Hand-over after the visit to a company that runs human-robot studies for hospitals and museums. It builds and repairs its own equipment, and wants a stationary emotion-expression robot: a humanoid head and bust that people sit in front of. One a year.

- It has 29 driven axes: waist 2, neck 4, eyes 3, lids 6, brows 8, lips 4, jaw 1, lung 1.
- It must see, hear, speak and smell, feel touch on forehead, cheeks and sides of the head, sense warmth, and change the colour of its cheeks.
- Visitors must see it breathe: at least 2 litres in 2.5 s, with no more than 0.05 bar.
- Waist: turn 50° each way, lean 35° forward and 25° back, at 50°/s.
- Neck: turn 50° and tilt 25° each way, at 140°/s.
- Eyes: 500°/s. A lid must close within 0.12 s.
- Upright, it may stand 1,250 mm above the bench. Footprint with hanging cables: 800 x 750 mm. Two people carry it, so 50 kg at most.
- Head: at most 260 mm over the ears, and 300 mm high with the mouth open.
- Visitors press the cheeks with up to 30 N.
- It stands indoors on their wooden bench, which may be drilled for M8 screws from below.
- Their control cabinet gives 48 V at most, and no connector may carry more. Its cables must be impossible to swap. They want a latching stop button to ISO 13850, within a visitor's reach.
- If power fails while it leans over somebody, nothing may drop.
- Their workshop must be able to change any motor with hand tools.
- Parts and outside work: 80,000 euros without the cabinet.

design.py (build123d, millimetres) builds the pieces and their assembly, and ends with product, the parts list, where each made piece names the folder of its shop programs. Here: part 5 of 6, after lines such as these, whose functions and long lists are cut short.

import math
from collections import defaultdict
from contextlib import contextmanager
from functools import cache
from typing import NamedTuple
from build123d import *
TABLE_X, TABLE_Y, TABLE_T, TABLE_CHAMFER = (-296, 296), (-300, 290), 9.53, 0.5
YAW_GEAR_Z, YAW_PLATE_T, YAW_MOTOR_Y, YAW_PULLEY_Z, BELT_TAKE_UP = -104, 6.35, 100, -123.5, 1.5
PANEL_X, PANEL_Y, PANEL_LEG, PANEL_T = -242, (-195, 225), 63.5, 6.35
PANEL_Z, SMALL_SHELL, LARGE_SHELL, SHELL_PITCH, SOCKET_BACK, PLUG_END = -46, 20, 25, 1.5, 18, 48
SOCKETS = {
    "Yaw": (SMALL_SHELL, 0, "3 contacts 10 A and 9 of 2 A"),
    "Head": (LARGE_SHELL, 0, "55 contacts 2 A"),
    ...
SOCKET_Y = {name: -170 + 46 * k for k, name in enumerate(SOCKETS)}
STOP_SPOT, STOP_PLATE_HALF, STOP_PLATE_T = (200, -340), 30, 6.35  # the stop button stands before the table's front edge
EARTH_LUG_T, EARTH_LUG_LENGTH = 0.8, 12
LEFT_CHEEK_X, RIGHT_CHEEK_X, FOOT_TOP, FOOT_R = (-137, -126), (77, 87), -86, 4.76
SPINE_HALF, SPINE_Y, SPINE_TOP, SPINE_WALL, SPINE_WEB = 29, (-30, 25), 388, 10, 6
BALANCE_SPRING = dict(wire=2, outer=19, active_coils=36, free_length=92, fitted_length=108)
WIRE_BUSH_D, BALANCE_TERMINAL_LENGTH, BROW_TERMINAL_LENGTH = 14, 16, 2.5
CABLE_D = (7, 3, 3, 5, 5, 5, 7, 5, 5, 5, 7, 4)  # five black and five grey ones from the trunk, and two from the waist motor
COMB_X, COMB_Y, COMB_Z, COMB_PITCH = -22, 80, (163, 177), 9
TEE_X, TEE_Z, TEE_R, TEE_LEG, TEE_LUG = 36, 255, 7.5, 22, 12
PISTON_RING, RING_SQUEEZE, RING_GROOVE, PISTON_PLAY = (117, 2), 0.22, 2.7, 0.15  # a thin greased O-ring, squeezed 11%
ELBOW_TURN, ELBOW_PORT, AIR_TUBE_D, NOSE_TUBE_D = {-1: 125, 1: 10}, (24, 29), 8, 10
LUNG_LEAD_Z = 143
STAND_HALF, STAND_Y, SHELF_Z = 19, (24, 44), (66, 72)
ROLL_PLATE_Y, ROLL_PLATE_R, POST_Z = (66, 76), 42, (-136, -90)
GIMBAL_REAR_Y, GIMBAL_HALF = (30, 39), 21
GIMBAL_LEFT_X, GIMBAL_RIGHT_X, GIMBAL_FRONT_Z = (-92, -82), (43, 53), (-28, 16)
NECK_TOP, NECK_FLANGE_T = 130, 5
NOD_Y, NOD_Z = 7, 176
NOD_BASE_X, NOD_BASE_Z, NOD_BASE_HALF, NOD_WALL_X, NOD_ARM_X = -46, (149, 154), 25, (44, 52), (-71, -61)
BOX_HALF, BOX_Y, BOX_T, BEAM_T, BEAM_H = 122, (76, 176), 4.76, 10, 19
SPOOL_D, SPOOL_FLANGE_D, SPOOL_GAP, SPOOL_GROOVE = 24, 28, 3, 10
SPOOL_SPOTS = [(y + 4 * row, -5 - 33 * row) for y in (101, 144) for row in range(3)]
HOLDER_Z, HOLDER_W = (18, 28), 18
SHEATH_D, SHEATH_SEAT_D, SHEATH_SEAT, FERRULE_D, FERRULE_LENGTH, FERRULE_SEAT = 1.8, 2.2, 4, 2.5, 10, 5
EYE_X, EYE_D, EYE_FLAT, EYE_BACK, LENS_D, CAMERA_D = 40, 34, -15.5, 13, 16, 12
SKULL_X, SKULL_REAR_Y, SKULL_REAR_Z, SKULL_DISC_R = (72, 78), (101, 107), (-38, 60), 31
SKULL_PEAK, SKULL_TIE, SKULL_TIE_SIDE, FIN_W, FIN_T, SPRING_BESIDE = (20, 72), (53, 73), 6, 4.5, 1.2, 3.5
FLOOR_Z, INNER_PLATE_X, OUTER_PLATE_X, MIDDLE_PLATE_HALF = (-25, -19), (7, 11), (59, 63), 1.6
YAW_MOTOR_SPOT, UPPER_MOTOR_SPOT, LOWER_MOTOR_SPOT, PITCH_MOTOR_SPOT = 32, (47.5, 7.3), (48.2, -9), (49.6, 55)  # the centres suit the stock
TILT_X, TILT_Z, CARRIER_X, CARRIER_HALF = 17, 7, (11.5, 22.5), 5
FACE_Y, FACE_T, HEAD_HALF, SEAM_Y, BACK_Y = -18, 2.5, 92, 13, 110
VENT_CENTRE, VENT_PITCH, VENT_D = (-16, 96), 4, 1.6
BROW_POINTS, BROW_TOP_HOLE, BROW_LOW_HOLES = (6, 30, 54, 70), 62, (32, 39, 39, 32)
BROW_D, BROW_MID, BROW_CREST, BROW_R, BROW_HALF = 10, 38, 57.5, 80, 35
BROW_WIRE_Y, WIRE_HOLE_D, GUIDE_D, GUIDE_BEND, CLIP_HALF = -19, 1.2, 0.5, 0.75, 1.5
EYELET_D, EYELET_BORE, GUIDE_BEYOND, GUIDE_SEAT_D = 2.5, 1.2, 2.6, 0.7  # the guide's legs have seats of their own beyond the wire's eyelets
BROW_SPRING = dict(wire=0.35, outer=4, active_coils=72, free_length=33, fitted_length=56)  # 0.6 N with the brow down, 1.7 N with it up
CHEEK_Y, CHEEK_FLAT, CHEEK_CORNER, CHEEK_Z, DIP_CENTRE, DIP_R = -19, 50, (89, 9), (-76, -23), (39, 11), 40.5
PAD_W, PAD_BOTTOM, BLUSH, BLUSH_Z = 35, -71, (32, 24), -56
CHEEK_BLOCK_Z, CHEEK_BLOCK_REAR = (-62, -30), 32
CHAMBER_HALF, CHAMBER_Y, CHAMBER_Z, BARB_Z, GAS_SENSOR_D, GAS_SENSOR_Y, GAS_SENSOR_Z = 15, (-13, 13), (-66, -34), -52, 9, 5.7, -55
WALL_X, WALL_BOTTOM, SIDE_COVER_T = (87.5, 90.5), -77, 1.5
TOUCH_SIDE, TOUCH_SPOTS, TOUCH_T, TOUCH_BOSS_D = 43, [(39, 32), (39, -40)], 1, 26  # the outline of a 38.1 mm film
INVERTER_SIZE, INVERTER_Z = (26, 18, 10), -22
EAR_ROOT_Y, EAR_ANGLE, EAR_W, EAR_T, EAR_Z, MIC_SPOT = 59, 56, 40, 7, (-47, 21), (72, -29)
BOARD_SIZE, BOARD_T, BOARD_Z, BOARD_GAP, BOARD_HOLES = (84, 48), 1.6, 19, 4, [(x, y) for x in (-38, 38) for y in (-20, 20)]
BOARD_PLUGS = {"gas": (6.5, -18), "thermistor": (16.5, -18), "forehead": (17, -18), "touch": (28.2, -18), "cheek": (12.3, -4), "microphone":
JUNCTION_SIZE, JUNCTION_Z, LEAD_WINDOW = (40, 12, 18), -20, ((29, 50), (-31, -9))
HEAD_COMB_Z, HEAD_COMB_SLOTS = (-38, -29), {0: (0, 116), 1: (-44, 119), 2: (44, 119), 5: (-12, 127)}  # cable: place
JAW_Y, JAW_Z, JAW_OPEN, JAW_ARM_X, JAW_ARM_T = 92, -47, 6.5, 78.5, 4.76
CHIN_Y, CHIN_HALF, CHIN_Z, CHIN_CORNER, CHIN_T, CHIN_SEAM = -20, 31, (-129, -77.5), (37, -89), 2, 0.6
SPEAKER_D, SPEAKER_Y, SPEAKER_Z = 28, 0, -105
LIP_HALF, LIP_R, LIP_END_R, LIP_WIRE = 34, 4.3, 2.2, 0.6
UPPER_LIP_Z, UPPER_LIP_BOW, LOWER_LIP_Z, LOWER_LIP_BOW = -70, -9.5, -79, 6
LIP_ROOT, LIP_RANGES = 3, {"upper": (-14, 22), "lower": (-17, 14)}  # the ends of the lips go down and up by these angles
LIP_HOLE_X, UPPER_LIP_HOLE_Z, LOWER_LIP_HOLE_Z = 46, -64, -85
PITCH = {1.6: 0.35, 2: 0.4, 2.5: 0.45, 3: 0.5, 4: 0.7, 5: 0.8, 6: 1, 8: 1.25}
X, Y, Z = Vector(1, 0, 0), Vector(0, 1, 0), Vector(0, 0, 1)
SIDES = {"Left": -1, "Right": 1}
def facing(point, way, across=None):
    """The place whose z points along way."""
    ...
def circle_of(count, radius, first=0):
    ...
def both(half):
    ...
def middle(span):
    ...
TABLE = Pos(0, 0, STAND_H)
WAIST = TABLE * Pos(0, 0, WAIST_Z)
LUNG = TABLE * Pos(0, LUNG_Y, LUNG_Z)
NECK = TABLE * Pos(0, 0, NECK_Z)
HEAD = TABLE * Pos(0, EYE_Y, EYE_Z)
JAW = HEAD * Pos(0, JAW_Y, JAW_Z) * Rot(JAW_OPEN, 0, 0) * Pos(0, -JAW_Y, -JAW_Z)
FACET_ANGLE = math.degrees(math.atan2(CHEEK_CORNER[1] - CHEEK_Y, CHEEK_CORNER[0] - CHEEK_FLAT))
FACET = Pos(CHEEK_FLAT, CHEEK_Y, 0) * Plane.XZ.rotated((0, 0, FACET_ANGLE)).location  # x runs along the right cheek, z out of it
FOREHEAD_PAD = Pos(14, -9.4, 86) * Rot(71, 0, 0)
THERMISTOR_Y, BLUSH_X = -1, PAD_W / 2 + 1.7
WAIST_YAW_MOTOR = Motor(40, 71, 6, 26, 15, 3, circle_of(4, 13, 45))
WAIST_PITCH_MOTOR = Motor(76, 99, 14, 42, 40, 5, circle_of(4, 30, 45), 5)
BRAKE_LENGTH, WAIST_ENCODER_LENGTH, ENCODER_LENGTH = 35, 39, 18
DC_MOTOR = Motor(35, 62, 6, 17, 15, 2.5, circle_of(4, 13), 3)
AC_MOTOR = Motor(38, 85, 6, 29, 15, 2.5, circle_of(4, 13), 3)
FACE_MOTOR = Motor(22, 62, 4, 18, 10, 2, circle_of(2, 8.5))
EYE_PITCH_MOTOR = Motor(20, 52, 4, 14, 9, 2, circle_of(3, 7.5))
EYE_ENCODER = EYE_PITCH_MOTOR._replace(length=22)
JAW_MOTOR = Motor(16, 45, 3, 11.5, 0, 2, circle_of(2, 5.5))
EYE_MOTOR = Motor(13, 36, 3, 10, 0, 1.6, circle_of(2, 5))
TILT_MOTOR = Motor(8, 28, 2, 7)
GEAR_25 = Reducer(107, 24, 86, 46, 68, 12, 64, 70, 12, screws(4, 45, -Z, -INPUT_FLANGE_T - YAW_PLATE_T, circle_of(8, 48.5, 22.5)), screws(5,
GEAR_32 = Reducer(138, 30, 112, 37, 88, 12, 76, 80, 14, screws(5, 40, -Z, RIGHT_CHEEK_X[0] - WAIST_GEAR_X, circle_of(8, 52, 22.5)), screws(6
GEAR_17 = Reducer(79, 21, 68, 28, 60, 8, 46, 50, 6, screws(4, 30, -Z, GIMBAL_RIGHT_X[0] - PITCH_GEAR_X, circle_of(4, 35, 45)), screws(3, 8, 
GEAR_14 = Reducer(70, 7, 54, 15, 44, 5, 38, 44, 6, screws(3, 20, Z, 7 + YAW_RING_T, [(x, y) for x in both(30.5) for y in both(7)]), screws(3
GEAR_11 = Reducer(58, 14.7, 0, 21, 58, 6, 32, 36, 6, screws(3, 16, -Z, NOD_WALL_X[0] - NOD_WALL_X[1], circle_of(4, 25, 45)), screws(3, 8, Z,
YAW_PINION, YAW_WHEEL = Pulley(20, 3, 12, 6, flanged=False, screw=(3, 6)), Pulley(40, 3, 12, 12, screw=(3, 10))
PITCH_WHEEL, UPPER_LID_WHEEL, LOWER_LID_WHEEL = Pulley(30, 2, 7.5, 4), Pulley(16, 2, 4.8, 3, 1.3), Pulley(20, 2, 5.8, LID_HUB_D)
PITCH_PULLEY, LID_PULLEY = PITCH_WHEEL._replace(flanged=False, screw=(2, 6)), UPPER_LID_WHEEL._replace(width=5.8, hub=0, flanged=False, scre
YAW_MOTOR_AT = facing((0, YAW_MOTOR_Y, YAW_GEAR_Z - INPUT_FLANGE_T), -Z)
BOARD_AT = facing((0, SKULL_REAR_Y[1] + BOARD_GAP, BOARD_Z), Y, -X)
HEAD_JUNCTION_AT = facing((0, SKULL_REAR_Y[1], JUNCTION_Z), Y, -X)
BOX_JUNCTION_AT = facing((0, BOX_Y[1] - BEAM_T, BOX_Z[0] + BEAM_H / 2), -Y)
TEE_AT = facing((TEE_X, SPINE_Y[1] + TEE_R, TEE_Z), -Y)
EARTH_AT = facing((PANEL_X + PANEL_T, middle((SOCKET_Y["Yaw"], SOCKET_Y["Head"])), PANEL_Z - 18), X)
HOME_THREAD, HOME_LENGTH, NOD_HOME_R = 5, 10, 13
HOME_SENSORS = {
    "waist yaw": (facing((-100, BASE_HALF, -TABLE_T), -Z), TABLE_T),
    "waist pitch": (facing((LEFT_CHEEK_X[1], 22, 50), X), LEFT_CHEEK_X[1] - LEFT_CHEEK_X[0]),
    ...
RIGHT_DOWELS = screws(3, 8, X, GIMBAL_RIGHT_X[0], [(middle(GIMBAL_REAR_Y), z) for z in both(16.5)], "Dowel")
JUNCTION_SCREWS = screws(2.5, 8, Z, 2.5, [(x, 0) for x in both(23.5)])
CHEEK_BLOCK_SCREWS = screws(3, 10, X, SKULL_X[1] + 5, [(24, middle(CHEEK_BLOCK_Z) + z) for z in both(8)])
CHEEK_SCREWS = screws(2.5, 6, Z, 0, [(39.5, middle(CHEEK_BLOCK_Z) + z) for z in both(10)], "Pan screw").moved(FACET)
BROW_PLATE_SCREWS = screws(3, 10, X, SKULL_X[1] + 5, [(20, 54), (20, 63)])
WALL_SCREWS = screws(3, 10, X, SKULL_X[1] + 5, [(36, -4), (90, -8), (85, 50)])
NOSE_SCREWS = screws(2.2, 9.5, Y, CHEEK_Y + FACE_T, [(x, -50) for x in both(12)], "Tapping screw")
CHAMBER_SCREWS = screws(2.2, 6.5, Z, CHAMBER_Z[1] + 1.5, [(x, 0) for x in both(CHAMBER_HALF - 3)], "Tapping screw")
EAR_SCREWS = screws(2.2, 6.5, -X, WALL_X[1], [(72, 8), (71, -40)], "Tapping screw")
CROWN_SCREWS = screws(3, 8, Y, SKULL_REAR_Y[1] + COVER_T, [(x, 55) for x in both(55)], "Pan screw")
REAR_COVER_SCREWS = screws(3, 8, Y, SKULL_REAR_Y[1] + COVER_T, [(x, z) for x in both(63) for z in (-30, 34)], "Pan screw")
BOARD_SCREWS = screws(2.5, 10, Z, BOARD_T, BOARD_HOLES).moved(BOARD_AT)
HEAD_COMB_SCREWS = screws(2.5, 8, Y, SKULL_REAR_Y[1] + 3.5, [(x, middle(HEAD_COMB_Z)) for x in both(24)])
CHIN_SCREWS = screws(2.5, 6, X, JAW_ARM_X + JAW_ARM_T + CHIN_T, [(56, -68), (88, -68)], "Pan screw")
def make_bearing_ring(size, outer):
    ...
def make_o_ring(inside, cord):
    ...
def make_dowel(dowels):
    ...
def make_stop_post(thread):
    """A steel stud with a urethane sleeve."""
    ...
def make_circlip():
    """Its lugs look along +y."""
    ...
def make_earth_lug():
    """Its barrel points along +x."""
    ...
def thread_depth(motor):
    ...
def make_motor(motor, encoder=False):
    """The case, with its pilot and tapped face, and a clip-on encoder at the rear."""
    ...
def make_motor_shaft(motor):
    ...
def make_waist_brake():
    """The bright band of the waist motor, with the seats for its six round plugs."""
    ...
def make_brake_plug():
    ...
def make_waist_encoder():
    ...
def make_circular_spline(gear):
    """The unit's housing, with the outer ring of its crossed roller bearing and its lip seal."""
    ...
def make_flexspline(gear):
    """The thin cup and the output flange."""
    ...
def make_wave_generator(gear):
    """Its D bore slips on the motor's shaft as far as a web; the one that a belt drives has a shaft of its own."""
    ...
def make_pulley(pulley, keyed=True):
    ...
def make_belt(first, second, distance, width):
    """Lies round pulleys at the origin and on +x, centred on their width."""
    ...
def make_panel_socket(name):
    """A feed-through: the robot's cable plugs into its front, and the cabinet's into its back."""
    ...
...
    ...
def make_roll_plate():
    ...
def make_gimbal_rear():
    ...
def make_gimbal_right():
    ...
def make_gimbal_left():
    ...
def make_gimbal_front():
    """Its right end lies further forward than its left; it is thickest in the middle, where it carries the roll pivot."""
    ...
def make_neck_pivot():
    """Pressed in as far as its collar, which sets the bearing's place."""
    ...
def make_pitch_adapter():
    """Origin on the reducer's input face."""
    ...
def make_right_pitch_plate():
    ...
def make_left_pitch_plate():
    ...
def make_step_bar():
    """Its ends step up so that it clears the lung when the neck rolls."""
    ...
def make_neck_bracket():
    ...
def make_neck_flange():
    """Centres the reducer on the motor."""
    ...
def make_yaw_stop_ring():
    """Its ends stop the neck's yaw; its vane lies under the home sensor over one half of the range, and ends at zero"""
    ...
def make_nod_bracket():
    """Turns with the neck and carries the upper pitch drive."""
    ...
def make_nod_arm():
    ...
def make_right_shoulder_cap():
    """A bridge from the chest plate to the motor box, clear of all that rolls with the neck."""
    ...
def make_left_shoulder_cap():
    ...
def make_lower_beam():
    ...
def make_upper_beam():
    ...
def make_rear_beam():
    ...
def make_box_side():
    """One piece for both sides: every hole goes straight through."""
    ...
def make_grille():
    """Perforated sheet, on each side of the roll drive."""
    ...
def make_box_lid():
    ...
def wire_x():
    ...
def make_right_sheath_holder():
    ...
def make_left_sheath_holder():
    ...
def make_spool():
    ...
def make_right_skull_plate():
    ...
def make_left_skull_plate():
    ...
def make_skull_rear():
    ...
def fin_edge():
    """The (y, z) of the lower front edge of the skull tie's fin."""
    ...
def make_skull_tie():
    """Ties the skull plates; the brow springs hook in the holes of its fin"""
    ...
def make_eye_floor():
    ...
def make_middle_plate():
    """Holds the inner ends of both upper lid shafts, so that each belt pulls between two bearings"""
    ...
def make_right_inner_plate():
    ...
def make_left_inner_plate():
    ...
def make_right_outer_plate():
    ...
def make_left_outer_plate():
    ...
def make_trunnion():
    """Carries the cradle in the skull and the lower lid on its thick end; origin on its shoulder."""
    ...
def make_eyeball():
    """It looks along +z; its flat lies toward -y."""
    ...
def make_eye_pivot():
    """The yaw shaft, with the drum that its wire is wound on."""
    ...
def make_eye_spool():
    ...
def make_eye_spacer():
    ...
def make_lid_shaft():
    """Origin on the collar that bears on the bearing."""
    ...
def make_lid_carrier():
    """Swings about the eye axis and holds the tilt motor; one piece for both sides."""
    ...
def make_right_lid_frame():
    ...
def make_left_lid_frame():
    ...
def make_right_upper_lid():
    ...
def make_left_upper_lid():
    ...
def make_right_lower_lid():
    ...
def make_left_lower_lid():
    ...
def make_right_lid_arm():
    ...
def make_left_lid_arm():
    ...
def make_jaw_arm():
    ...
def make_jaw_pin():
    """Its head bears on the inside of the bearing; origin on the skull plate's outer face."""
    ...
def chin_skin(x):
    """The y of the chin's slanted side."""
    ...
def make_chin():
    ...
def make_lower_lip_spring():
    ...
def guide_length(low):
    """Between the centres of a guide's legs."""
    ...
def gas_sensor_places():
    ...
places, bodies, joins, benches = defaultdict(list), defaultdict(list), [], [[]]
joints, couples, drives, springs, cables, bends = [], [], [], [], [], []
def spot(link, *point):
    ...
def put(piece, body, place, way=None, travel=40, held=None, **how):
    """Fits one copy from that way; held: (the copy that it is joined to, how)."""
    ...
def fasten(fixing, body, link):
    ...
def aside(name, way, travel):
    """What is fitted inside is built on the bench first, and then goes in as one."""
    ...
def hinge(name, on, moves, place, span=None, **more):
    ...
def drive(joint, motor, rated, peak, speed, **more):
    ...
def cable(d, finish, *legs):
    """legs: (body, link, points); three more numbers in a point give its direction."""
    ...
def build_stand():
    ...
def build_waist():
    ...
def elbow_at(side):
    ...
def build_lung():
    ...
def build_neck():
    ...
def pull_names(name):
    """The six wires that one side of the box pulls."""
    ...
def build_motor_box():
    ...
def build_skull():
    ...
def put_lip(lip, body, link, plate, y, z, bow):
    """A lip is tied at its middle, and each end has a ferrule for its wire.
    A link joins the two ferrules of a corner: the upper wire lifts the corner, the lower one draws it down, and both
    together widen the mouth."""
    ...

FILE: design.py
def build_face():
    with aside("chin", -Y, 130):
        chin = put("Chin", "jaw", JAW)
        put("Speaker", "jaw", JAW * Pos(0, SPEAKER_Y, SPEAKER_Z), Z, 45, (chin, "glue"))
        lower_lip = put_lip("lower", "jaw", JAW, chin, CHIN_Y, LOWER_LIP_Z, LOWER_LIP_BOW)
    fasten(CHIN_SCREWS.paired(), "jaw", JAW)
    for side in (-1, 1):
        put("Cheek block", "head", HEAD * Pos(0, 0, middle(CHEEK_BLOCK_Z)) * Rot(0, 90 - 90 * side, 0) * Pos(0, 0, -middle(CHEEK_BLOCK_Z)), X * side, 10)
    fasten(CHEEK_BLOCK_SCREWS.paired(), "head", HEAD)
    with aside("mid face", -Y, 50):
        plate = put("Cheek plate", "head", HEAD)
        put("Nose", "head", HEAD, -Y, 10)
        fasten(NOSE_SCREWS, "head", HEAD)
        chamber = put("Gas chamber", "head", HEAD, Y, 10, (plate, "glue"))
        for place in gas_sensor_places():
            put("Gas sensor", "head", HEAD * place, -Axis(place).direction, 10, (chamber, "glue"))
        put("Chamber gasket", "head", HEAD, Z, 15)
        put("Chamber lid", "head", HEAD, Z, 15)
        fasten(CHAMBER_SCREWS, "head", HEAD)
        for side in (-1, 1):
            facet = HEAD * (FACET if side > 0 else Pos(-CHEEK_FLAT, CHEEK_Y, 0) * Rot(0, 0, 180 - FACET_ANGLE) * Rot(90, 0, 0) * Pos(0, 0, -1))
            out = Axis(facet).direction * side
            put("Cheek pad", "head", facet, out, 5, (plate, "glue"))
            put("Cheek lamp", "head", facet * Pos(BLUSH_X, BLUSH_Z, 0), out, 5, (plate, "glue"))
        upper_lip = put_lip("upper", "head", HEAD, plate, CHEEK_Y, UPPER_LIP_Z, UPPER_LIP_BOW)
    fasten(CHEEK_SCREWS.paired(), "head", HEAD)
    bends.extend([lip[0], ferrule] for lip, other in ((upper_lip, lower_lip), (lower_lip, upper_lip)) for ferrule in (lip[1][0], *other[1]))
    for side in (-1, 1):
        for x, low in zip(BROW_POINTS, BROW_LOW_HOLES):
            top, way = brow_spring_line(side * x, low)
            spring = put("Brow spring", "head", HEAD * facing(top, way), -Y, 30)
            foot = top + way * BROW_SPRING["fitted_length"]
            put("Brow wire terminal", "head", HEAD * facing(foot, -way), -Y, 30)
            springs.append({"copy": spring, "from": ["head", spot(HEAD, *top)], "to": ["head", spot(HEAD, *foot)]})
    with aside("brow plate", -Y, 50):
        plate = put("Brow plate", "head", HEAD)
        put("Touch sensor", "head", HEAD * FOREHEAD_PAD, Axis(FOREHEAD_PAD).direction, 8, (plate, "glue"))
        put("Thermistor", "head", HEAD * facing((VENT_CENTRE[0], THERMISTOR_Y, VENT_CENTRE[1]), -Y), Y, 12, (plate, "glue"))
        put("Forehead cover", "head", HEAD, (0, -0.8, 0.6), 25, (plate, "glue"))  # its rim lies on soft double-sided tape, which peels off
        for point, low in zip(BROW_POINTS, BROW_LOW_HOLES):
            for x, z in ((x, z) for x in both(point) for z in (low, BROW_TOP_HOLE)):
                put("Wire eyelet", "head", HEAD * facing((x, FACE_Y, z), Y), -Y, 5, (plate, "glue"))
    fasten(BROW_PLATE_SCREWS.paired(), "head", HEAD)
    for name, side in SIDES.items():
        clips = []
        for pull, x, low in zip(pull_names(name), BROW_POINTS, BROW_LOW_HOLES):
            top, z, short = BROW_TOP_HOLE + GUIDE_BEYOND, brow_height(x), GUIDE_BEND + CLIP_HALF
            clips.append(put("Brow clip", pull, HEAD * Pos(side * x, BROW_WIRE_Y, z), -Y, 8))
            put("Long brow guide" if low == min(BROW_LOW_HOLES) else "Short brow guide", "head", HEAD * Pos(side * x, BROW_WIRE_Y, top), -Y, 10, (plate, "glue"))
            joints.append({"name": pull, "type": "slide", "on": "head", "moves": pull, "at": spot(HEAD, side * x, BROW_WIRE_Y, z), "axis": [0, 0, -1], "range": [round(z - top + short, 1), round(z - top + guide_length(low) - short, 1)]})
        # The sponge is spiked and glued on all four clips, and bends between them
        brow = put("Brow", name.lower() + " brow", HEAD * Pos(side * BROW_MID, 0, 0), -Y, 10, (clips[1], "glue"))
        hinge(name.lower() + " brow slant", pull_names(name)[1], name.lower() + " brow", HEAD * facing((side * BROW_POINTS[1], BROW_WIRE_Y, brow_height(BROW_POINTS[1])), Y * -side), [-15, 15], flexes=brow)
        bends.extend([brow, clip] for clip in clips[:1] + clips[2:])


def brow_spring_line(x, low):
    """A return spring hooks in the skull tie's fin, beside its sheath, and points at the lower wire hole."""
    hook = Vector(x - math.copysign(SPRING_BESIDE, x), *fin_edge())
    return hook, (Vector(hook.X, FACE_Y + FACE_T + 2, low + 1) - hook).normalized()


def build_covers():
    for x, y in BOARD_HOLES:
        put("Board spacer", "head", HEAD * BOARD_AT * Pos(x, y, -BOARD_GAP), Y, 8)
    put("Sensor board", "head", HEAD * BOARD_AT, Y, 10)
    fasten(BOARD_SCREWS, "head", HEAD)
    put("Junction block", "head", HEAD * HEAD_JUNCTION_AT, Y, 10)
    fasten(JUNCTION_SCREWS, "head", HEAD * HEAD_JUNCTION_AT)
    put("Head comb", "head", HEAD, Y, 10)
    fasten(HEAD_COMB_SCREWS, "head", HEAD)
    put("Crown", "head", HEAD, Z, 30)
    fasten(CROWN_SCREWS, "head", HEAD)
    put("Rear cover", "head", HEAD, Y, 30)
    fasten(REAR_COVER_SCREWS, "head", HEAD)
    for name, side in SIDES.items():
        out = X * side
        wall = put(name + " side wall", "head", HEAD, out, 18)
        fasten(WALL_SCREWS.on(side), "head", HEAD)
        for y, z in TOUCH_SPOTS:
            put("Touch sensor", "head", HEAD * facing((side * (WALL_X[1] - 1), y, z), out), out, 5, (wall, "glue"))
        with aside(name + " side cover", out, 8):
            ear = put(name + " ear", "head", HEAD)
            put("Microphone", "head", HEAD * facing((side * (HEAD_HALF + 0.5), *MIC_SPOT), out), -out, 6, (ear, "glue"))
            cover = put("Side cover", "head", HEAD * Pos((side - 1) * (HEAD_HALF - SIDE_COVER_T / 2), 0, 0), -out, 5, (wall, "glue"))  # on double-sided tape, which peels off
            fasten(EAR_SCREWS.on(side), "head", HEAD)
            put("Cover clip", "head", HEAD * facing((side * HEAD_HALF, 95, 45), out), out, 5, (cover, "glue"))


WRAP_TRUNK, WRAP_HEAD = [(42, 158, 76), (34, 192, 106), (30, 190, 158), (28, 146, 182)], [(25, 168, -88), (22, 108, -57)]  # the loop gives the neck its range


def flipped(points, side):
    """Points, with their directions, on the right (1) or mirrored to the left (-1)."""
    return [tuple(c * side if k % 3 == 0 else c for k, c in enumerate(p)) for p in points]

def run_face_wires(motors):
    """Each wire, a translucent line of fused UHMWPE fibre that is knotted behind its crimps, leaves its spool, runs in a PTFE-lined sheath
    into the back of the skull, and comes out of the face.

    A brow's wire turns about 830 degrees in all: at a friction of 0.1 its spring's 1.7 N become 7 N at the spool, where the motor gives 12 N.
    """
    for name, side in SIDES.items():
        for k, (pull, (y, z)) in enumerate(zip(pull_names(name), SPOOL_SPOTS)):
            u, v = circle_of(6, 2.2)[k]
            start = (side * wire_x(), y + SPOOL_D / 2)
            trunk = [(*start, HOLDER_Z[1] - FERRULE_SEAT + 0.5, 0, 0, 1), (*start, HOLDER_Z[1] + 12, 0, 0, 1), (side * 118, start[1], 60 + 2 * k), (side * 75, 0.6 * start[1] + 55, 62 + 1.5 * k), *[(side * x + u, y + v, z + v) for x, y, z in WRAP_TRUNK]]
            head = [(side * x + u, y + 0.7 * v, z + 0.7 * v) for x, y, z in WRAP_HEAD]
            if k < len(BROW_POINTS):
                x = side * BROW_POINTS[k]
                head += [(side * 21 + u, 88 + v, -30), (side * (18 + 9 * k), 84, 46), (x, SKULL_TIE[0] + 2, SKULL_TIE[1] + 5), (x, 16, 66), *[(x, FACE_Y + FACE_T + 1 + y, BROW_TOP_HOLE, 0, -1, 0) for y in (SHEATH_SEAT, 0)]]
                top, way = brow_spring_line(x, low := BROW_LOW_HOLES[k])
                beside, height = x - side * GUIDE_D, brow_height(x)
                wire = [("head", HEAD, [(x, FACE_Y, BROW_TOP_HOLE, 0, -1, 0), (beside, BROW_WIRE_Y, BROW_TOP_HOLE - 1, 0, 0, -1)]), (pull, HEAD, [(beside, BROW_WIRE_Y, height + CLIP_HALF, 0, 0, -1)])]
                back = [(beside, BROW_WIRE_Y, low + 1, 0, 0, -1), (x, FACE_Y, low, 0, 1, 0), (x, FACE_Y + FACE_T, low, 0, 1, 0), (*(top + way * (BROW_SPRING["fitted_length"] + BROW_TERMINAL_LENGTH)), *-way)]
                cable(0.3, "clear", (pull, HEAD, [(beside, BROW_WIRE_Y, height - CLIP_HALF, 0, 0, -1)]), ("head", HEAD, back))
                ratio, rating = side * math.degrees(2 / SPOOL_D), (5, 12, 100)
            else:
                upper, x, tip = k == len(BROW_POINTS), side * LIP_HOLE_X, LIP_HALF + 3
                body, link, front, hole, level, bow = ("head", HEAD, CHEEK_Y, UPPER_LIP_HOLE_Z, UPPER_LIP_Z, UPPER_LIP_BOW) if upper else ("jaw", JAW, CHIN_Y, LOWER_LIP_HOLE_Z, LOWER_LIP_Z, LOWER_LIP_BOW)
                skin, swing = (front, LIP_RANGES["upper"]) if upper else (chin_skin(LIP_HOLE_X), LIP_RANGES["lower"])
                head += [(side * (26 + 2 * (not upper)), 90, -59), (side * (36 + 4 * (not upper)), 70, -57)]
                wire = [(body, link, [(x, skin + y, hole, 0, -1, 0) for y in (5 + SHEATH_SEAT, 5, -2)]), (pull, link, [(side * tip, front - LIP_R, level + bow)])]
                eye, end = Vector(LIP_HOLE_X - LIP_ROOT, skin - 2 - front + LIP_R, hole - level), Vector(tip - LIP_ROOT, 0, bow)
                down, up = ((eye - end.rotate(Axis.Y, -angle)).length for angle in swing)
                ratio, rating = side * math.degrees(2 * (up - down) / SPOOL_D) / (swing[1] - swing[0]), (0.09, 0.2, 180)  # the ratio changes along the stroke; this is its mean
            sheath_end = [] if k < len(BROW_POINTS) else [(wire[0][0], wire[0][1], wire[0][2][:2])]
            cable(SHEATH_D, "white", ("trunk", NECK, trunk), ("head", HEAD, head), *sheath_end)
            cable(0.3, "clear", (pull + " spool", NECK, [(*start, z, 0, 0, 1)]), ("trunk", NECK, trunk), ("head", HEAD, head), *wire)
            couples.append({"follows": pull + " spool", "drive": pull, "ratio": round(ratio, 2), "cable": True})
            drive(pull, motors[pull], *rating)
        upper, lower = pull_names(name)[-2:]
        corner = side * (LIP_HALF + 2.5)
        cable(0.3, "clear", (upper, HEAD, [(corner, CHEEK_Y - LIP_R, UPPER_LIP_Z + UPPER_LIP_BOW - 1)]), (lower, JAW, [(corner, CHIN_Y - LIP_R, LOWER_LIP_Z + LOWER_LIP_BOW + 1)]))  # the link at the corner of the mouth
        cable(7, "white", ("trunk", NECK, flipped(WRAP_TRUNK, side)), ("head", HEAD, flipped(WRAP_HEAD, side)))  # spiral wrap


def run_air_tubes():
    """The nose's tube and those of the two cylinders meet at a tee behind the spine."""
    x, y, z = TEE_AT.position
    port = [(ELBOW_PORT[0], 0, ELBOW_PORT[1], 1, 0, 0)]
    nose = [(0, CHAMBER_Y[1] + 12, BARB_Z, 0, 1, 0), (4, 60, -53), (10, 104, -57), (20, 136, -76)]
    cable(NOSE_TUBE_D, "black rubber", ("head", HEAD, nose), ("trunk", WAIST, [(46, 72, 628), (74, 54, 565), (102, 55, 524), (143, 56, 481), (181, 56, 424), (194, 54, 376), (184, 50, 331), (158, 46, 302), (119, 42, 293), (88, 38, 303), (58, y, 314), (x, y, z + TEE_LEG, 0, 0, -1)]))
    cable(AIR_TUBE_D, "black rubber", ("trunk", elbow_at(1), port), ("trunk", WAIST, [(140, -60, 413), (174, -44, 388), (191, -22, 340), (185, 2, 293), (156, 22, 259), (108, 31, 248), (x + TEE_LEG, y, z, -1, 0, 0)]))
    cable(AIR_TUBE_D, "clear", ("trunk", elbow_at(-1), port), ("trunk", WAIST, [(-108, -20, 412), (-104, 14, 378), (-92, 30, 310), (-76, 38, 235), (-40, 40, 196), (8, 36, 196), (x, y, z - TEE_LEG, 0, 0, 1)]))


def head_lead(side, slot, plug, *legs):
    """From a part in the head through a window of the rear plate, to the junction block or to that plug on the board."""
    x, z = LEAD_WINDOW[0][0] + 4.5 + 4 * (slot % 4), LEAD_WINDOW[1][0] + 5 + 3 * (slot // 4)
    way_out = [(x, SKULL_REAR_Y[0] - 5, z, 0, 1, 0), (x, SKULL_REAR_Y[1] + 1, z, 0, 1, 0)]
    if plug is None:
        way_out += [(JUNCTION_SIZE[0] / 2, SKULL_REAR_Y[1] + 8 + 2.5 * (slot % 4), JUNCTION_Z - 2 + 2 * (slot // 4), -1, 0, 0)]
    else:
        u, v = BOARD_PLUGS[plug]
        way_out += [((x + u) / 2, 129, (z + BOARD_Z + v) / 2), (u, BOARD_AT.position.Y + BOARD_T + 2, BOARD_Z + v, 0, -1, 0)]
    cable(1.4, "black rubber" if plug is None else "grey rubber", *[(body, link, flipped(points, side)) for body, link, points in (*legs, ("head", HEAD, way_out))])


def run_head_leads():
    for name, side in SIDES.items():
        head_lead(side, 0, None, ("cradle", HEAD, [(EYE_X, YAW_MOTOR_SPOT, FLOOR_Z[1] + EYE_MOTOR.length, 0, 0, 1), (40, 42, 26), (39, 58, 23)]), ("head", HEAD, [(35, 78, -4)]))
        head_lead(side, 1, None, ("cradle", HEAD, [(INNER_PLATE_X[1] + EYE_MOTOR.length, *UPPER_MOTOR_SPOT, 1, 0, 0), (55, 56, 6), (50, 69, 0)]))
        head_lead(side, 2, None, ("cradle", HEAD, [(OUTER_PLATE_X[0] - EYE_MOTOR.length, *LOWER_MOTOR_SPOT, -1, 0, 0), (15, 56, -9), (22, 70, -13)]))
        head_lead(side, 3, None, (name.lower() + " upper lid", HEAD, [(TILT_X, TILT_MOTOR.length - CARRIER_HALF, TILT_Z, 0, 1, 0)]), ("cradle", HEAD, [(19, 36, 16), (24, 56, 22)]), ("head", HEAD, [(38, 78, 0)]))
        lamp = (FACET * Pos(BLUSH_X, BLUSH_Z, 0)).position
        inverter = (INVERTER_SIZE[0] / 2, SKULL_REAR_Y[0] - INVERTER_SIZE[2] / 2, INVERTER_Z - 5, -1, 0, 0)
        cable(1.4, "white", ("head", HEAD, flipped([(lamp.X - 0.8, lamp.Y, lamp.Z, 0, 1, 0), (lamp.X - 0.8, 4, lamp.Z, 0, 1, 0), (50, 45, -47), (30, 80, -34), inverter], side)))
        head_lead(side, 13, "cheek", ("head", HEAD, [(lamp.X + 0.8, lamp.Y, lamp.Z, 0, 1, 0), (lamp.X + 0.8, 4, lamp.Z, 0, 1, 0), (58, 45, -42), (44, 76, -24)]))
        for k, y in enumerate(both(GAS_SENSOR_Y)):
            head_lead(side, 8 + k, "gas", ("head", HEAD, [(CHAMBER_HALF + 0.6, y, GAS_SENSOR_Z, 1, 0, 0), (28 - 4 * k, y + 10, -53), (30 + 3 * k, 50, -40)]))
        tail = TOUCH_SPOTS[0][0] + TOUCH_SIDE / 2 + 0.2
        head_lead(side, 10, "touch", ("head", HEAD, [(WALL_X[1] - 1, tail, TOUCH_SPOTS[0][1], -1, 0, 0), (74, tail + 3, 27), (54, 78, 6)]))
        head_lead(side, 11, "touch", ("head", HEAD, [(WALL_X[1] - 1, tail, TOUCH_SPOTS[1][1], -1, 0, 0), (82.5, tail, -31), (74, tail + 1, -21), (56, 76, -19)]))
        head_lead(side, 15, "microphone", ("head", HEAD, [(HEAD_HALF + 0.5, *MIC_SPOT, -1, 0, 0), (84, 72, -27), (74, 71, -17), (56, 80, -15)]))
    head_lead(1, 4, None, ("head", HEAD, [(INVERTER_SIZE[0] / 2, SKULL_REAR_Y[0] - INVERTER_SIZE[2] / 2, INVERTER_Z + 5, 1, 0, 0), (24, 90, -19)]))
    head_lead(1, 5, None, ("head", HEAD, [(SKULL_X[0] - EYE_PITCH_MOTOR.length, *PITCH_MOTOR_SPOT, -1, 0, 0), (11, 58, 51), (20, 72, 18)]))
    head_lead(-1, 5, None, ("head", HEAD, [(SKULL_X[0] - EYE_ENCODER.length, *PITCH_MOTOR_SPOT, -1, 0, 0), (41, 58, 51), (40, 72, 18)]))
    head_lead(-1, 6, None, ("head", HEAD, [(SKULL_X[0] - JAW_MOTOR.length, JAW_Y, JAW_Z, -1, 0, 0), (18, 84, -45), (26, 75, -34), (39, 84, -25)]))
    for slot, x in zip((6, 7), both(1.5)):
        head_lead(1, slot, None, ("jaw", JAW, [(x, SPEAKER_Y + 7, SPEAKER_Z - 7, 0, 1, 0), (8 + x, 26, -106), (18 + x, 42, -82)]), ("head", HEAD, [(24 + x, 58, -50), (40 + x, 78, -28)]))
    head_lead(-1, 12, "thermistor", ("head", HEAD, [(-VENT_CENTRE[0], THERMISTOR_Y, VENT_CENTRE[1], 0, 1, 0), (16, 20, 94), (22, 70, 72), (30, 88, 15)]))
    head_lead(1, 12, "forehead", ("head", HEAD, [(*FOREHEAD_PAD.position, *-Axis(FOREHEAD_PAD).direction), (14, 25, 86), (12, 70, 72), (28, 88, 15)]))


def to_base(lane, socket, *legs):
    """Down behind the spine and through its comb, out to the left with slack for the waist, and into a plug under the table's edge."""
    y, turn = SOCKET_Y[socket], lane % 5
    u, v = circle_of(5, 5)[turn]
    comb = [(comb_x(lane), COMB_Y, z, 0, 0, -1) for z in COMB_Z[::-1]]
    plug = [(TABLE_X[0] - 40, y + u, PANEL_Z + 36 + v), (PANEL_X - PLUG_END, y + u, PANEL_Z + v, 1, 0, 0)]
    if lane < 5:  # the black ones arch out over the table's edge, and hang there in a loop
        trunk = [(-40 - 8 * turn, 92, 300), *comb, (-104 - 9 * turn, 80, 112)]
        out, beside = TABLE_X[0] - 8 * turn, y + 9 * (turn % 2)
        loop = [(out - 12, beside + 95, 30), (out - 42, beside + 85, -55), (out - 60, beside + 55, -118), (out - 70, beside + 10, -110), (out - 50, y + u, PANEL_Z - 10 + v)]
        slack = [("waist", WAIST, [(-176, 76 + 4 * turn, 52 + 7 * turn)]), ("stand", TABLE, [(-240, 56 + 6 * turn, 108 + 8 * turn), *loop, plug[-1]])]
    else:  # the grey ones lie in a loop on the table
        row = lane - 5
        trunk = [(-12 - 9 * row, 78, 300), *comb, (-36 - 9 * row, 74, 105)]
        high = 5 + 7 * (row % 3)
        loop = [(-175, 112 + 3 * row, high + 14), (-232, 124 + 5 * row, high), (-282 + 6 * row, 190, high), (-246, 262 - 6 * row, high), (-188 - 5 * row, 222, high + 8), (-222, 172 - 4 * row, high + 28), (-300, y + 2 * row, high + 24)]
        slack = [("waist", WAIST, [(-84 - 8 * row, 94 + 3 * row, 5 - 6 * row)]), ("stand", TABLE, [*loop, *plug])]
    cable(CABLE_D[lane], "black rubber" if lane < 5 else "#c9c8bc rubber", *legs, *([("trunk", WAIST, trunk)] if legs[0][0] != "waist" else []), *slack[legs[0][0] == "waist" :])


def head_comb(lane):
    return [(*HEAD_COMB_SLOTS[lane], z, 0, 0, -1) for z in HEAD_COMB_Z[::-1]]


def channel(x):
    """Between the gimbal and the motor box, and on under the box."""
    return ("trunk", NECK, [(x, 58, 55), (x, 59, -40), (x, 64, -105), (0.8 * x - 10, 90, -145)])


def neck_loop(x, reach=150):
    """Slack for the neck, above the motor box."""
    return ("trunk", NECK, [(0.8 * x, reach - 25, 165), (0.85 * x, reach, 125), (0.95 * x, reach - 28, 82)])


def home_lead(joint, body, link, *way):
    """From a home sensor to the plug on a nearby motor's encoder; way: points on the same link, or legs of their own."""
    place, _ = HOME_SENSORS[joint]
    start = (*(place * Pos(0, 0, HOME_LENGTH)).position, *Axis(place).direction)
    cable(1.5, "black rubber", (body, link, [start]), *[leg if isinstance(leg[0], str) else (body, link, [leg]) for leg in way])


def run_home_leads(waist_end):
    pitch_end, nod_end = GIMBAL_RIGHT_X[0] - AC_MOTOR.length - ENCODER_LENGTH, NOD_WALL_X[0] - DC_MOTOR.length - ENCODER_LENGTH
    home_lead("waist yaw", "stand", TABLE, (-85, 80, -38), (-15, YAW_MOTOR_Y, YAW_MOTOR_AT.position.Z + WAIST_YAW_MOTOR.length + ENCODER_LENGTH - 3, 1, 0, 0))
    home_lead("waist pitch", "waist", WAIST, (-111, 20, 42), (-117, 13, 24), (waist_end, 10, 15, 1, 0, 0))
    home_lead("lung", "trunk", LUNG, (-22, 40, -108), (-50, 38, -122), ("waist", WAIST, [(-100, -46, 58), (-118, -24, 30), (waist_end, -10, 15, 1, 0, 0)]))
    home_lead("neck roll", "gimbal", NECK, (-16, -21, -19), (-55, -15, -19), (-68, -8, -14), (pitch_end, -3, -9, 1, 0, 0))
    home_lead("lower neck pitch", "gimbal", NECK, (pitch_end, -9, -3, 1, 0, 0))
    home_lead("neck yaw", "nape", NECK, (-12, 40, NOD_Z), (-44, 24, NOD_Z + 1), (nod_end, NOD_Y + 8, NOD_Z, 1, 0, 0))
    home_lead("upper neck pitch", "nape", NECK, (nod_end, NOD_Y, NOD_Z + 9, 1, 0, 0))


def run_cables():
    run_air_tubes()
    run_head_leads()
    rear = SKULL_REAR_Y[1] + JUNCTION_SIZE[2] / 2
    to_base(0, "Head", ("head", HEAD, [(0, rear, JUNCTION_Z - JUNCTION_SIZE[1] / 2, 0, 0, -1), *head_comb(0), (8, 134, -74)]), neck_loop(50), channel(50))
    for lane, (name, side) in enumerate(SIDES.items(), 1):
        camera = (name.lower() + " eye", HEAD, flipped([(EYE_X, 17, CAMERA_D / 2, 0, 0, 1)], side))
        skull = flipped([(30, 56, 31), (42, 80, 4), (42, SKULL_REAR_Y[1] - 3, -13, 0, 1, -0.2)], side) + head_comb(lane) + flipped([(47, 134, -76)], side)
        to_base(lane, "Camera", camera, ("cradle", HEAD, flipped([(33, 24, 21)], side)), ("head", HEAD, skull), neck_loop(side * 74), channel(side * 74))
    encoder = DC_MOTOR.length + ENCODER_LENGTH / 2
    to_base(3, "Neck", ("nape", NECK, [(NOD_WALL_X[0] - encoder, NOD_Y + 15, NOD_Z, 0, 1, 0), (-36, 56, NOD_Z - 4)]), neck_loop(-66, 130), channel(-66))
    to_base(4, "Neck", ("neck", NECK, [(0, 15, NECK_TOP - encoder, 0, 1, 0), (-6, 40, 74)]), ("trunk", NECK, [(-20, 60, 92), (-42, 62, 82), (-52, 58, 52), (-57, 59, 15), *channel(-58)[2][1:]]))
    board = BOARD_AT.position.Y + BOARD_T
    to_base(5, "Sensor", ("head", HEAD, [(-BOARD_PLUGS["harness"][0], board + 9, BOARD_Z + BOARD_PLUGS["harness"][1], 0, 0, -1), (-11, 128.5, -10), *head_comb(5), (-15, 138, -72)]), neck_loop(-49), channel(-49))
    for side in (-1, 1):
        for k, (y, z) in enumerate(SPOOL_SPOTS):
            end = (JUNCTION_SIZE[0] / 2, BOX_JUNCTION_AT.position.Y - 7 - 4 * (k % 3), BOX_JUNCTION_AT.position.Z - 2 + 4 * (k // 3), -1, 0, 0)
            cable(1.6, "black rubber", ("trunk", NECK, flipped([(BOX_HALF - FACE_MOTOR.length, y, z, -1, 0, 0), (48 - k, y + 2, z - 7), (34, end[1] - 3, end[2] + 3), end], side)))
    to_base(6, "Face", ("trunk", NECK, [(0, BOX_JUNCTION_AT.position.Y - JUNCTION_SIZE[2] / 2, BOX_JUNCTION_AT.position.Z - JUNCTION_SIZE[1] / 2, 0, 0, -1), (-8, 135, -135)]))
    to_base(7, "Gimbal", ("trunk", NECK, [(-15, ROLL_PLATE_Y[1] + encoder, 0, -1, 0, 0), (-34, 132, -22), (-33, 118, -100)]))
    to_base(8, "Gimbal", ("gimbal", NECK, [(GIMBAL_RIGHT_X[0] - AC_MOTOR.length - ENCODER_LENGTH / 2, 15, 0, 0, 1, 0), (-56, GIMBAL_REAR_Y[0] + 2, 0)]), ("trunk", NECK, [(-74, 52, -20), *channel(-83)[2][2:]]))
    to_base(9, "Lung", ("trunk", LUNG, [(0, 15, LUNG_LEAD_Z, 0, 1, 0), (0, STAND_Y[1] + SPINE_WEB, LUNG_LEAD_Z, 0, 1, 0), (0, 68, LUNG_LEAD_Z - 24), (-2, 82, LUNG_LEAD_Z - 39), (-6, 108, LUNG_LEAD_Z - 42), (-30, 136, LUNG_LEAD_Z - 46)]))
    motor_end = RIGHT_CHEEK_X[0] - WAIST_PITCH_MOTOR.length - BRAKE_LENGTH - WAIST_ENCODER_LENGTH
    run_home_leads(motor_end)
    to_base(10, "Waist", ("waist", WAIST, [(motor_end + 56, 38, 0, 0, 1, 0), (motor_end + 30, 76, -16), (-120, 100, -55)]))
    to_base(11, "Waist", ("waist", WAIST, [(motor_end, 0, -15, -1, 0, 0), (-112, -4, -38), (middle(LEFT_CHEEK_X), 0, -60, -1, 0, 0), (-158, 40, -72)]))
    under_table = [(PANEL_X, 0, -100), (PANEL_X - PLUG_END - 10, 0, -98), (PANEL_X - PLUG_END - 32, 0, -70), (PANEL_X - PLUG_END, 0, PANEL_Z, 1, 0, 0)]
    motor, stop, earth = ([(x, SOCKET_Y["Yaw"] + y + beside, *rest) for x, y, *rest in under_table] for beside in (3.5, -1.5, -5))
    cable(6, "black rubber", ("stand", TABLE, [(-15, YAW_MOTOR_Y, YAW_MOTOR_AT.position.Z + WAIST_YAW_MOTOR.length + ENCODER_LENGTH / 2, -1, 0, 0), (-100, 50, -55), (-150, -120, -90), *motor]))
    cable(3, "black rubber", ("stand", TABLE, [(*STOP_SPOT, -TABLE_T - 30, 0, 0, -1), (STOP_SPOT[0] - 20, TABLE_Y[0], -62), (-120, -200, -85), *stop]))
    lug = (EARTH_AT * Pos(EARTH_LUG_LENGTH, 0, 1.8)).position
    cable(2.5, "#8fb31d plastic", ("stand", TABLE, [(*lug, 0, 1, 0), (lug.X + 10, lug.Y + 6, -84), (lug.X + 16, lug.Y - 20, -106), *earth]))  # earth


def build_robot():
    build_stand()
    build_waist()
    build_lung()
    build_neck()
    motors = build_motor_box()
    build_skull()
    build_face()
    build_covers()
    run_face_wires(motors)
    run_cables()


def copies(piece, shape):
    return [place * shape for place in places[piece]]


ALUMINIUM, STAINLESS, STEEL, ACETAL = "aluminium 6061-T6", "stainless steel 303", "steel C45", "acetal (POM)"
WHITE, BLACK = "white plastic", "black paint"


def made(material, finish, **more):
    return {"material": material, "finish": finish, **more}


def bought(what, finish, grams, material, threads=None, **more):
    return {"bought": what, "finish": finish, "grams": grams, "material": material, **({"threads": threads} if threads else {}), **more}


def holes(d, spots, mouth, floor):
    return [{"male": False, "d": d, "pitch": PITCH[d], "from": [x, y, mouth], "to": [x, y, floor]} for x, y in spots]


def thread(male, d, pitch, start, end):
    return {"male": male, "d": d, "pitch": pitch, "from": [0, 0, start], "to": [0, 0, end]}


def motor_threads(motor):
    return holes(motor.thread, motor.holes, 0, -thread_depth(motor))


def shaft_threads(motor):
    return holes(motor.end_thread, [(0, 0)], motor.shaft_length, motor.shaft_length - 2.5 * motor.end_thread)


def pulley_threads(pulley):
    d = pulley.screw[0]
    return [{"male": False, "d": d, "pitch": PITCH[d], "from": [pulley.radius(), 0, pulley.width / 2], "to": [0.4 * pulley.bore, 0, pulley.width / 2]}]


def connectors():
    entries = {}
    for name, (shell, key, contacts) in SOCKETS.items():
        insert, scale = f"key at {key} degrees, 60 V, {contacts}", (shell / SMALL_SHELL) ** 2
        entries[name + " socket"] = bought(f"circular feed-through socket M{shell}, {insert}", "chrome", round(30 * scale), "zinc", [thread(True, shell, SHELL_PITCH, 0, -SOCKET_BACK), thread(True, shell + 2, 1, 15, 3)])
        entries[name + " plug"] = bought(f"circular cable plug with coupling nut M{shell + 2} and cord grip, {insert}", "chrome", round(45 * scale), "zinc", [thread(False, shell + 2, 1, 5, 15)])
    return entries


def mount_threads(gear):
    return holes(gear.mount.d, [(p.X, p.Y) for p, _ in gear.mount.seats], 0, 3 * gear.mount.d)


def output_threads(gear):
    return holes(gear.output.d, [(p.X, p.Y) for p, _ in gear.output.seats], gear.length, gear.length - gear.output_t)


def standard_screw(name):
    kind, _, size = name.rpartition(" ")
    return {"bought": {"Screw": "ISO4762", "Countersunk screw": "ISO10642", "Pan screw": "ISO7045", "Set screw": "ISO4026", "Tapping screw": "TAPPING"}[kind] + " " + size}


def brow_pose(drop, slant):
    """Both brows lowered by drop, with their outer ends slanted up."""
    pose = {}
    for name in SIDES:
        pose[name.lower() + " brow slant"] = slant
        for pull, x in zip(pull_names(name), BROW_POINTS):
            pose[pull] = round(drop - (x - BROW_POINTS[1]) * math.tan(math.radians(slant)), 1)
    return pose


def face(drop=0, slant=0, lids=0, tilt=0, lower=0, gaze=0, corners=0, jaw=0):
    """The lips' ends stay together at the corners of the mouth while the jaw moves."""
    share = round(jaw * (JAW_Y - CHIN_Y) / (2 * (LIP_HALF - LIP_ROOT)), 1)
    values = {"upper lid": lids, "lid tilt": tilt, "lower lid": lower, "eye yaw": gaze, "upper lip": corners - share, "lower lip": corners + share}
    return {"jaw": jaw, **brow_pose(drop, slant), **{f"{name.lower()} {joint}": value for name in SIDES for joint, value in values.items()}}


if __name__ == "__main__":
    build_robot()
    assembly = Compound(children=[
        *copies("Table plate", make_table_plate()),  # Table plate
        *copies("Home sensor", make_home_sensor()),  # Home sensor
        *copies("Leg", make_leg()),  # Leg
        *copies("Table rail", make_table_rail()),  # Table rail
        *copies("Socket panel", make_socket_panel()),  # Socket panel
        *copies("Stop plate", make_stop_plate()),  # Stop plate
        *copies("Stop button", make_stop_button()),  # Stop button
        *copies("Stop post M8x9", make_stop_post(8)),  # Stop post M8x9
        *copies("Stop post M4x4.5", make_stop_post(4)),  # Stop post M4x4.5
        *copies("Yaw socket", make_panel_socket("Yaw")),  # Yaw socket
        *copies("Head socket", make_panel_socket("Head")),  # Head socket
        *copies("Camera socket", make_panel_socket("Camera")),  # Camera socket
        *copies("Neck socket", make_panel_socket("Neck")),  # Neck socket
        *copies("Sensor socket", make_panel_socket("Sensor")),  # Sensor socket
        *copies("Face socket", make_panel_socket("Face")),  # Face socket
        *copies("Gimbal socket", make_panel_socket("Gimbal")),  # Gimbal socket
        *copies("Lung socket", make_panel_socket("Lung")),  # Lung socket
        *copies("Waist socket", make_panel_socket("Waist")),  # Waist socket
        *copies("Yaw plug", make_panel_plug("Yaw")),  # Yaw plug
        *copies("Head plug", make_panel_plug("Head")),  # Head plug
        *copies("Camera plug", make_panel_plug("Camera")),  # Camera plug
        *copies("Neck plug", make_panel_plug("Neck")),  # Neck plug
        *copies("Sensor plug", make_panel_plug("Sensor")),  # Sensor plug
        *copies("Face plug", make_panel_plug("Face")),  # Face plug
        *copies("Gimbal plug", make_panel_plug("Gimbal")),  # Gimbal plug
        *copies("Lung plug", make_panel_plug("Lung")),  # Lung plug
        *copies("Waist plug", make_panel_plug("Waist")),  # Waist plug
        *copies("Earth lug", make_earth_lug()),  # Earth lug
        *copies("Yaw housing", make_yaw_housing()),  # Yaw housing
        *copies("Circular spline 25", make_circular_spline(GEAR_25)),  # Circular spline 25
        *copies("Flexspline 25", make_flexspline(GEAR_25)),  # Flexspline 25
        *copies("Wave generator 25", make_wave_generator(GEAR_25)),  # Wave generator 25
        *copies("Yaw shaft", make_yaw_shaft()),  # Yaw shaft
        *copies("Input housing", make_input_housing()),  # Input housing
        *copies("Input spacer", make_input_spacer()),  # Input spacer
        *copies("Bearing 6801 outer ring", make_bearing_ring(6801, outer=True)),  # Bearing 6801 outer ring
        *copies("Bearing 6801 inner ring", make_bearing_ring(6801, outer=False)),  # Bearing 6801 inner ring
        *copies("Yaw motor plate", make_yaw_motor_plate()),  # Yaw motor plate
        *copies("Waist yaw motor", make_motor(WAIST_YAW_MOTOR, encoder=True)),  # Waist yaw motor
        *copies("Waist yaw motor shaft", make_motor_shaft(WAIST_YAW_MOTOR)),  # Waist yaw motor shaft
        *copies("Yaw wheel", make_pulley(YAW_WHEEL)),  # Yaw wheel
        *copies("Yaw pinion", make_pulley(YAW_PINION)),  # Yaw pinion
        *copies("Yaw belt", make_belt(YAW_WHEEL, YAW_PINION, YAW_MOTOR_Y, 9)),  # Yaw belt
        *copies("Belt guard", make_belt_guard()),  # Belt guard
        *copies("Bearing 6808 outer ring", make_bearing_ring(6808, outer=True)),  # Bearing 6808 outer ring
        *copies("Bearing 6808 inner ring", make_bearing_ring(6808, outer=False)),  # Bearing 6808 inner ring
        *copies("Waist base", make_waist_base()),  # Waist base
        *copies("Clamp ring", make_clamp_ring()),  # Clamp ring
        *copies("Right cheek", make_right_cheek()),  # Right cheek
        *copies("Waist pitch motor", make_motor(WAIST_PITCH_MOTOR)),  # Waist pitch motor
        *copies("Waist pitch motor shaft", make_motor_shaft(WAIST_PITCH_MOTOR)),  # Waist pitch motor shaft
        *copies("Waist brake", make_waist_brake()),  # Waist brake
        *copies("Waist encoder", make_waist_encoder()),  # Waist encoder
        *copies("Brake plug", make_brake_plug()),  # Brake plug
        *copies("Waist bridge", make_waist_bridge()),  # Waist bridge
        *copies("Wire anchor", make_wire_anchor()),  # Wire anchor
        *copies("Rope thimble", make_rope_thimble()),  # Rope thimble
        *copies("Waist adapter", make_waist_adapter()),  # Waist adapter
        *copies("Circular spline 32", make_circular_spline(GEAR_32)),  # Circular spline 32
        *copies("Flexspline 32", make_flexspline(GEAR_32)),  # Flexspline 32
        *copies("Wave generator 32", make_wave_generator(GEAR_32)),  # Wave generator 32
        *copies("Left cheek", make_left_cheek()),  # Left cheek
        *copies("Bearing 6002 outer ring", make_bearing_ring(6002, outer=True)),  # Bearing 6002 outer ring
        *copies("Bearing 6002 inner ring", make_bearing_ring(6002, outer=False)),  # Bearing 6002 inner ring
        *copies("Right arm", make_right_arm()),  # Right arm
        *copies("Left arm", make_left_arm()),  # Left arm
        *copies("Waist pivot", make_waist_pivot()),  # Waist pivot
        *copies("Cradle plate", make_cradle_plate()),  # Cradle plate
        *copies("Wire bush", make_wire_bush()),  # Wire bush
        *copies("Spine", make_spine()),  # Spine
        *copies("Spring rod", make_spring_rod()),  # Spring rod
        *copies("Balance spring", make_balance_spring()),  # Balance spring
        *copies("Balance wire terminal", make_wire_terminal(BALANCE_SPRING["outer"], BALANCE_TERMINAL_LENGTH)),  # Balance wire terminal
        *copies("Air tee", make_air_tee()),  # Air tee
        *copies("Cable comb", make_cable_comb()),  # Cable comb
        *copies("Lower lung plate", make_lower_lung_plate()),  # Lower lung plate
        *copies("Short bush", make_short_bush()),  # Short bush
        *copies("Circlip", make_circlip()),  # Circlip
        *copies("Long bush", make_long_bush()),  # Long bush
        *copies("Screw frame", make_screw_frame()),  # Screw frame
        *copies("Support block", make_support_block()),  # Support block
        *copies("Support sleeve", make_support_sleeve()),  # Support sleeve
        *copies("Lock nut", make_lock_nut()),  # Lock nut
        *copies("Ball screw", make_ball_screw()),  # Ball screw
        *copies("Ball nut", make_ball_nut()),  # Ball nut
        *copies("Crossbar", make_crossbar()),  # Crossbar
        *copies("End block", make_end_block()),  # End block
        *copies("Bearing 686 outer ring", make_bearing_ring(686, outer=True)),  # Bearing 686 outer ring
        *copies("Bearing 686 inner ring", make_bearing_ring(686, outer=False)),  # Bearing 686 inner ring
        *copies("Coupling", make_coupling()),  # Coupling
        *copies("Motor stand", make_motor_stand()),  # Motor stand
        *copies("DC motor", make_motor(DC_MOTOR, encoder=True)),  # DC motor
        *copies("DC motor shaft", make_motor_shaft(DC_MOTOR)),  # DC motor shaft
        *copies("Piston", make_piston()),  # Piston
        *copies("Piston ring", make_o_ring(*PISTON_RING)),  # Piston ring
        *copies("Piston rod", make_piston_rod()),  # Piston rod
        *copies("Cylinder", make_cylinder()),  # Cylinder
        *copies("Tie rod", make_tie_rod()),  # Tie rod
        *copies("Upper lung plate", make_upper_lung_plate()),  # Upper lung plate
        *copies("Cylinder seal", make_o_ring(122, 2)),  # Cylinder seal
        *copies("Elbow nipple", make_elbow_nipple()),  # Elbow nipple
        *copies("Elbow body", make_elbow_body()),  # Elbow body
        *copies("Chest foot", make_chest_foot()),  # Chest foot
        *copies("Neck post", make_neck_post()),  # Neck post
        *copies("Roll plate", make_roll_plate()),  # Roll plate
        *copies("Circular spline 17", make_circular_spline(GEAR_17)),  # Circular spline 17
        *copies("Flexspline 17", make_flexspline(GEAR_17)),  # Flexspline 17
        *copies("Wave generator 17", make_wave_generator(GEAR_17)),  # Wave generator 17
        *copies("Gimbal rear", make_gimbal_rear()),  # Gimbal rear

        *copies("Dowel", make_dowel(RIGHT_DOWELS)),  # Dowel
        *copies("Gimbal right", make_gimbal_right()),  # Gimbal right
        *copies("AC motor", make_motor(AC_MOTOR, encoder=True)),  # AC motor
        *copies("AC motor shaft", make_motor_shaft(AC_MOTOR)),  # AC motor shaft
        *copies("Pitch adapter", make_pitch_adapter()),  # Pitch adapter
        *copies("Gimbal left", make_gimbal_left()),  # Gimbal left
        *copies("Neck pivot", make_neck_pivot()),  # Neck pivot
        *copies("Gimbal front", make_gimbal_front()),  # Gimbal front
        *copies("Right pitch plate", make_right_pitch_plate()),  # Right pitch plate
        *copies("Left pitch plate", make_left_pitch_plate()),  # Left pitch plate
        *copies("Bearing 688 outer ring", make_bearing_ring(688, outer=True)),  # Bearing 688 outer ring
        *copies("Bearing 688 inner ring", make_bearing_ring(688, outer=False)),  # Bearing 688 inner ring
        *copies("Step bar", make_step_bar()),  # Step bar
        *copies("Neck bracket", make_neck_bracket()),  # Neck bracket
        *copies("Neck flange", make_neck_flange()),  # Neck flange
        *copies("Yaw stop ring", make_yaw_stop_ring()),  # Yaw stop ring
        *copies("Circular spline 14", make_circular_spline(GEAR_14)),  # Circular spline 14
        *copies("Flexspline 14", make_flexspline(GEAR_14)),  # Flexspline 14
        *copies("Wave generator 14", make_wave_generator(GEAR_14)),  # Wave generator 14
        *copies("Nod bracket", make_nod_bracket()),  # Nod bracket
        *copies("Circular spline 11", make_circular_spline(GEAR_11)),  # Circular spline 11
        *copies("Flexspline 11", make_flexspline(GEAR_11)),  # Flexspline 11
        *copies("Wave generator 11", make_wave_generator(GEAR_11)),  # Wave generator 11
        *copies("Nod arm", make_nod_arm()),  # Nod arm
        *copies("Chest plate", make_chest_plate()),  # Chest plate
        *copies("Lower beam", make_lower_beam()),  # Lower beam
        *copies("Grille", make_grille()),  # Grille
        *copies("Upper beam", make_upper_beam()),  # Upper beam
        *copies("Box side", make_box_side()),  # Box side
        *copies("Left sheath holder", make_left_sheath_holder()),  # Left sheath holder
        *copies("Sheath ferrule", make_sheath_ferrule()),  # Sheath ferrule
        *copies("Face motor", make_motor(FACE_MOTOR)),  # Face motor
        *copies("Face motor shaft", make_motor_shaft(FACE_MOTOR)),  # Face motor shaft
        *copies("Spool", make_spool()),  # Spool
        *copies("Right sheath holder", make_right_sheath_holder()),  # Right sheath holder
        *copies("Left shoulder cap", make_left_shoulder_cap()),  # Left shoulder cap
        *copies("Right shoulder cap", make_right_shoulder_cap()),  # Right shoulder cap
        *copies("Rear beam", make_rear_beam()),  # Rear beam
        *copies("Junction block", make_junction_block()),  # Junction block
        *copies("Box lid", make_box_lid()),  # Box lid
        *copies("Right skull plate", make_right_skull_plate()),  # Right skull plate
        *copies("Bearing 684 outer ring", make_bearing_ring(684, outer=True)),  # Bearing 684 outer ring
        *copies("Bearing 684 inner ring", make_bearing_ring(684, outer=False)),  # Bearing 684 inner ring
        *copies("Bearing 683 outer ring", make_bearing_ring(683, outer=True)),  # Bearing 683 outer ring
        *copies("Bearing 683 inner ring", make_bearing_ring(683, outer=False)),  # Bearing 683 inner ring
        *copies("Jaw pin", make_jaw_pin()),  # Jaw pin
        *copies("Eye pitch actuator", make_motor(EYE_PITCH_MOTOR)),  # Eye pitch actuator
        *copies("Eye pitch actuator shaft", make_motor_shaft(EYE_PITCH_MOTOR)),  # Eye pitch actuator shaft
        *copies("Skull rear", make_skull_rear()),  # Skull rear
        *copies("Lamp inverter", make_lamp_inverter()),  # Lamp inverter
        *copies("Skull tie", make_skull_tie()),  # Skull tie
        *copies("Eye floor", make_eye_floor()),  # Eye floor
        *copies("Eye motor", make_motor(EYE_MOTOR)),  # Eye motor
        *copies("Eye motor shaft", make_motor_shaft(EYE_MOTOR)),  # Eye motor shaft
        *copies("Eye spool", make_eye_spool()),  # Eye spool
        *copies("Eye pivot", make_eye_pivot()),  # Eye pivot
        *copies("Eye spacer", make_eye_spacer()),  # Eye spacer
        *copies("Eye spring", make_eye_spring()),  # Eye spring
        *copies("Eyeball", make_eyeball()),  # Eyeball
        *copies("Camera", make_camera()),  # Camera
        *copies("Middle plate", make_middle_plate()),  # Middle plate
        *copies("Bearing 682 outer ring", make_bearing_ring(682, outer=True)),  # Bearing 682 outer ring
        *copies("Bearing 682 inner ring", make_bearing_ring(682, outer=False)),  # Bearing 682 inner ring
        *copies("Left inner plate", make_left_inner_plate()),  # Left inner plate
        *copies("Lid shaft", make_lid_shaft()),  # Lid shaft
        *copies("Upper lid wheel", make_pulley(UPPER_LID_WHEEL)),  # Upper lid wheel
        *copies("Lid pulley", make_pulley(LID_PULLEY)),  # Lid pulley
        *copies("Upper lid belt", make_belt(UPPER_LID_WHEEL, LID_PULLEY, math.hypot(*UPPER_MOTOR_SPOT), 3)),  # Upper lid belt
        *copies("Lid carrier", make_lid_carrier()),  # Lid carrier
        *copies("Tilt motor", make_motor(TILT_MOTOR)),  # Tilt motor
        *copies("Tilt motor shaft", make_motor_shaft(TILT_MOTOR)),  # Tilt motor shaft
        *copies("Left lid frame", make_left_lid_frame()),  # Left lid frame
        *copies("Left upper lid", make_left_upper_lid()),  # Left upper lid
        *copies("Lash", make_lash()),  # Lash
        *copies("Left outer plate", make_left_outer_plate()),  # Left outer plate
        *copies("Trunnion", make_trunnion()),  # Trunnion
        *copies("Left lid arm", make_left_lid_arm()),  # Left lid arm
        *copies("Lower lid wheel", make_pulley(LOWER_LID_WHEEL, keyed=False)),  # Lower lid wheel
        *copies("Lower lid belt", make_belt(LOWER_LID_WHEEL, LID_PULLEY, math.hypot(*LOWER_MOTOR_SPOT), 4)),  # Lower lid belt
        *copies("Left lower lid", make_left_lower_lid()),  # Left lower lid
        *copies("Right inner plate", make_right_inner_plate()),  # Right inner plate
        *copies("Right lid frame", make_right_lid_frame()),  # Right lid frame
        *copies("Right upper lid", make_right_upper_lid()),  # Right upper lid
        *copies("Right outer plate", make_right_outer_plate()),  # Right outer plate
        *copies("Right lid arm", make_right_lid_arm()),  # Right lid arm
        *copies("Right lower lid", make_right_lower_lid()),  # Right lower lid
        *copies("Left skull plate", make_left_skull_plate()),  # Left skull plate
        *copies("Short-range home sensor", make_home_sensor()),  # Short-range home sensor
        *copies("Eye encoder", make_motor(EYE_ENCODER)),  # Eye encoder
        *copies("Eye encoder shaft", make_motor_shaft(EYE_ENCODER)),  # Eye encoder shaft
        *copies("Jaw motor", make_motor(JAW_MOTOR)),  # Jaw motor
        *copies("Jaw motor shaft", make_motor_shaft(JAW_MOTOR)),  # Jaw motor shaft
        *copies("Pitch wheel", make_pulley(PITCH_WHEEL)),  # Pitch wheel
        *copies("Pitch pulley", make_pulley(PITCH_PULLEY)),  # Pitch pulley
        *copies("Pitch belt", make_belt(PITCH_WHEEL, PITCH_PULLEY, math.hypot(*PITCH_MOTOR_SPOT), 6)),  # Pitch belt
        *copies("Jaw arm", make_jaw_arm()),  # Jaw arm
        *copies("Chin", make_chin()),  # Chin
        *copies("Speaker", make_speaker()),  # Speaker
        *copies("Lower lip spring", make_lower_lip_spring()),  # Lower lip spring
        *copies("Lip tie", make_lip_tie()),  # Lip tie
        *copies("Lip ferrule", make_lip_ferrule()),  # Lip ferrule
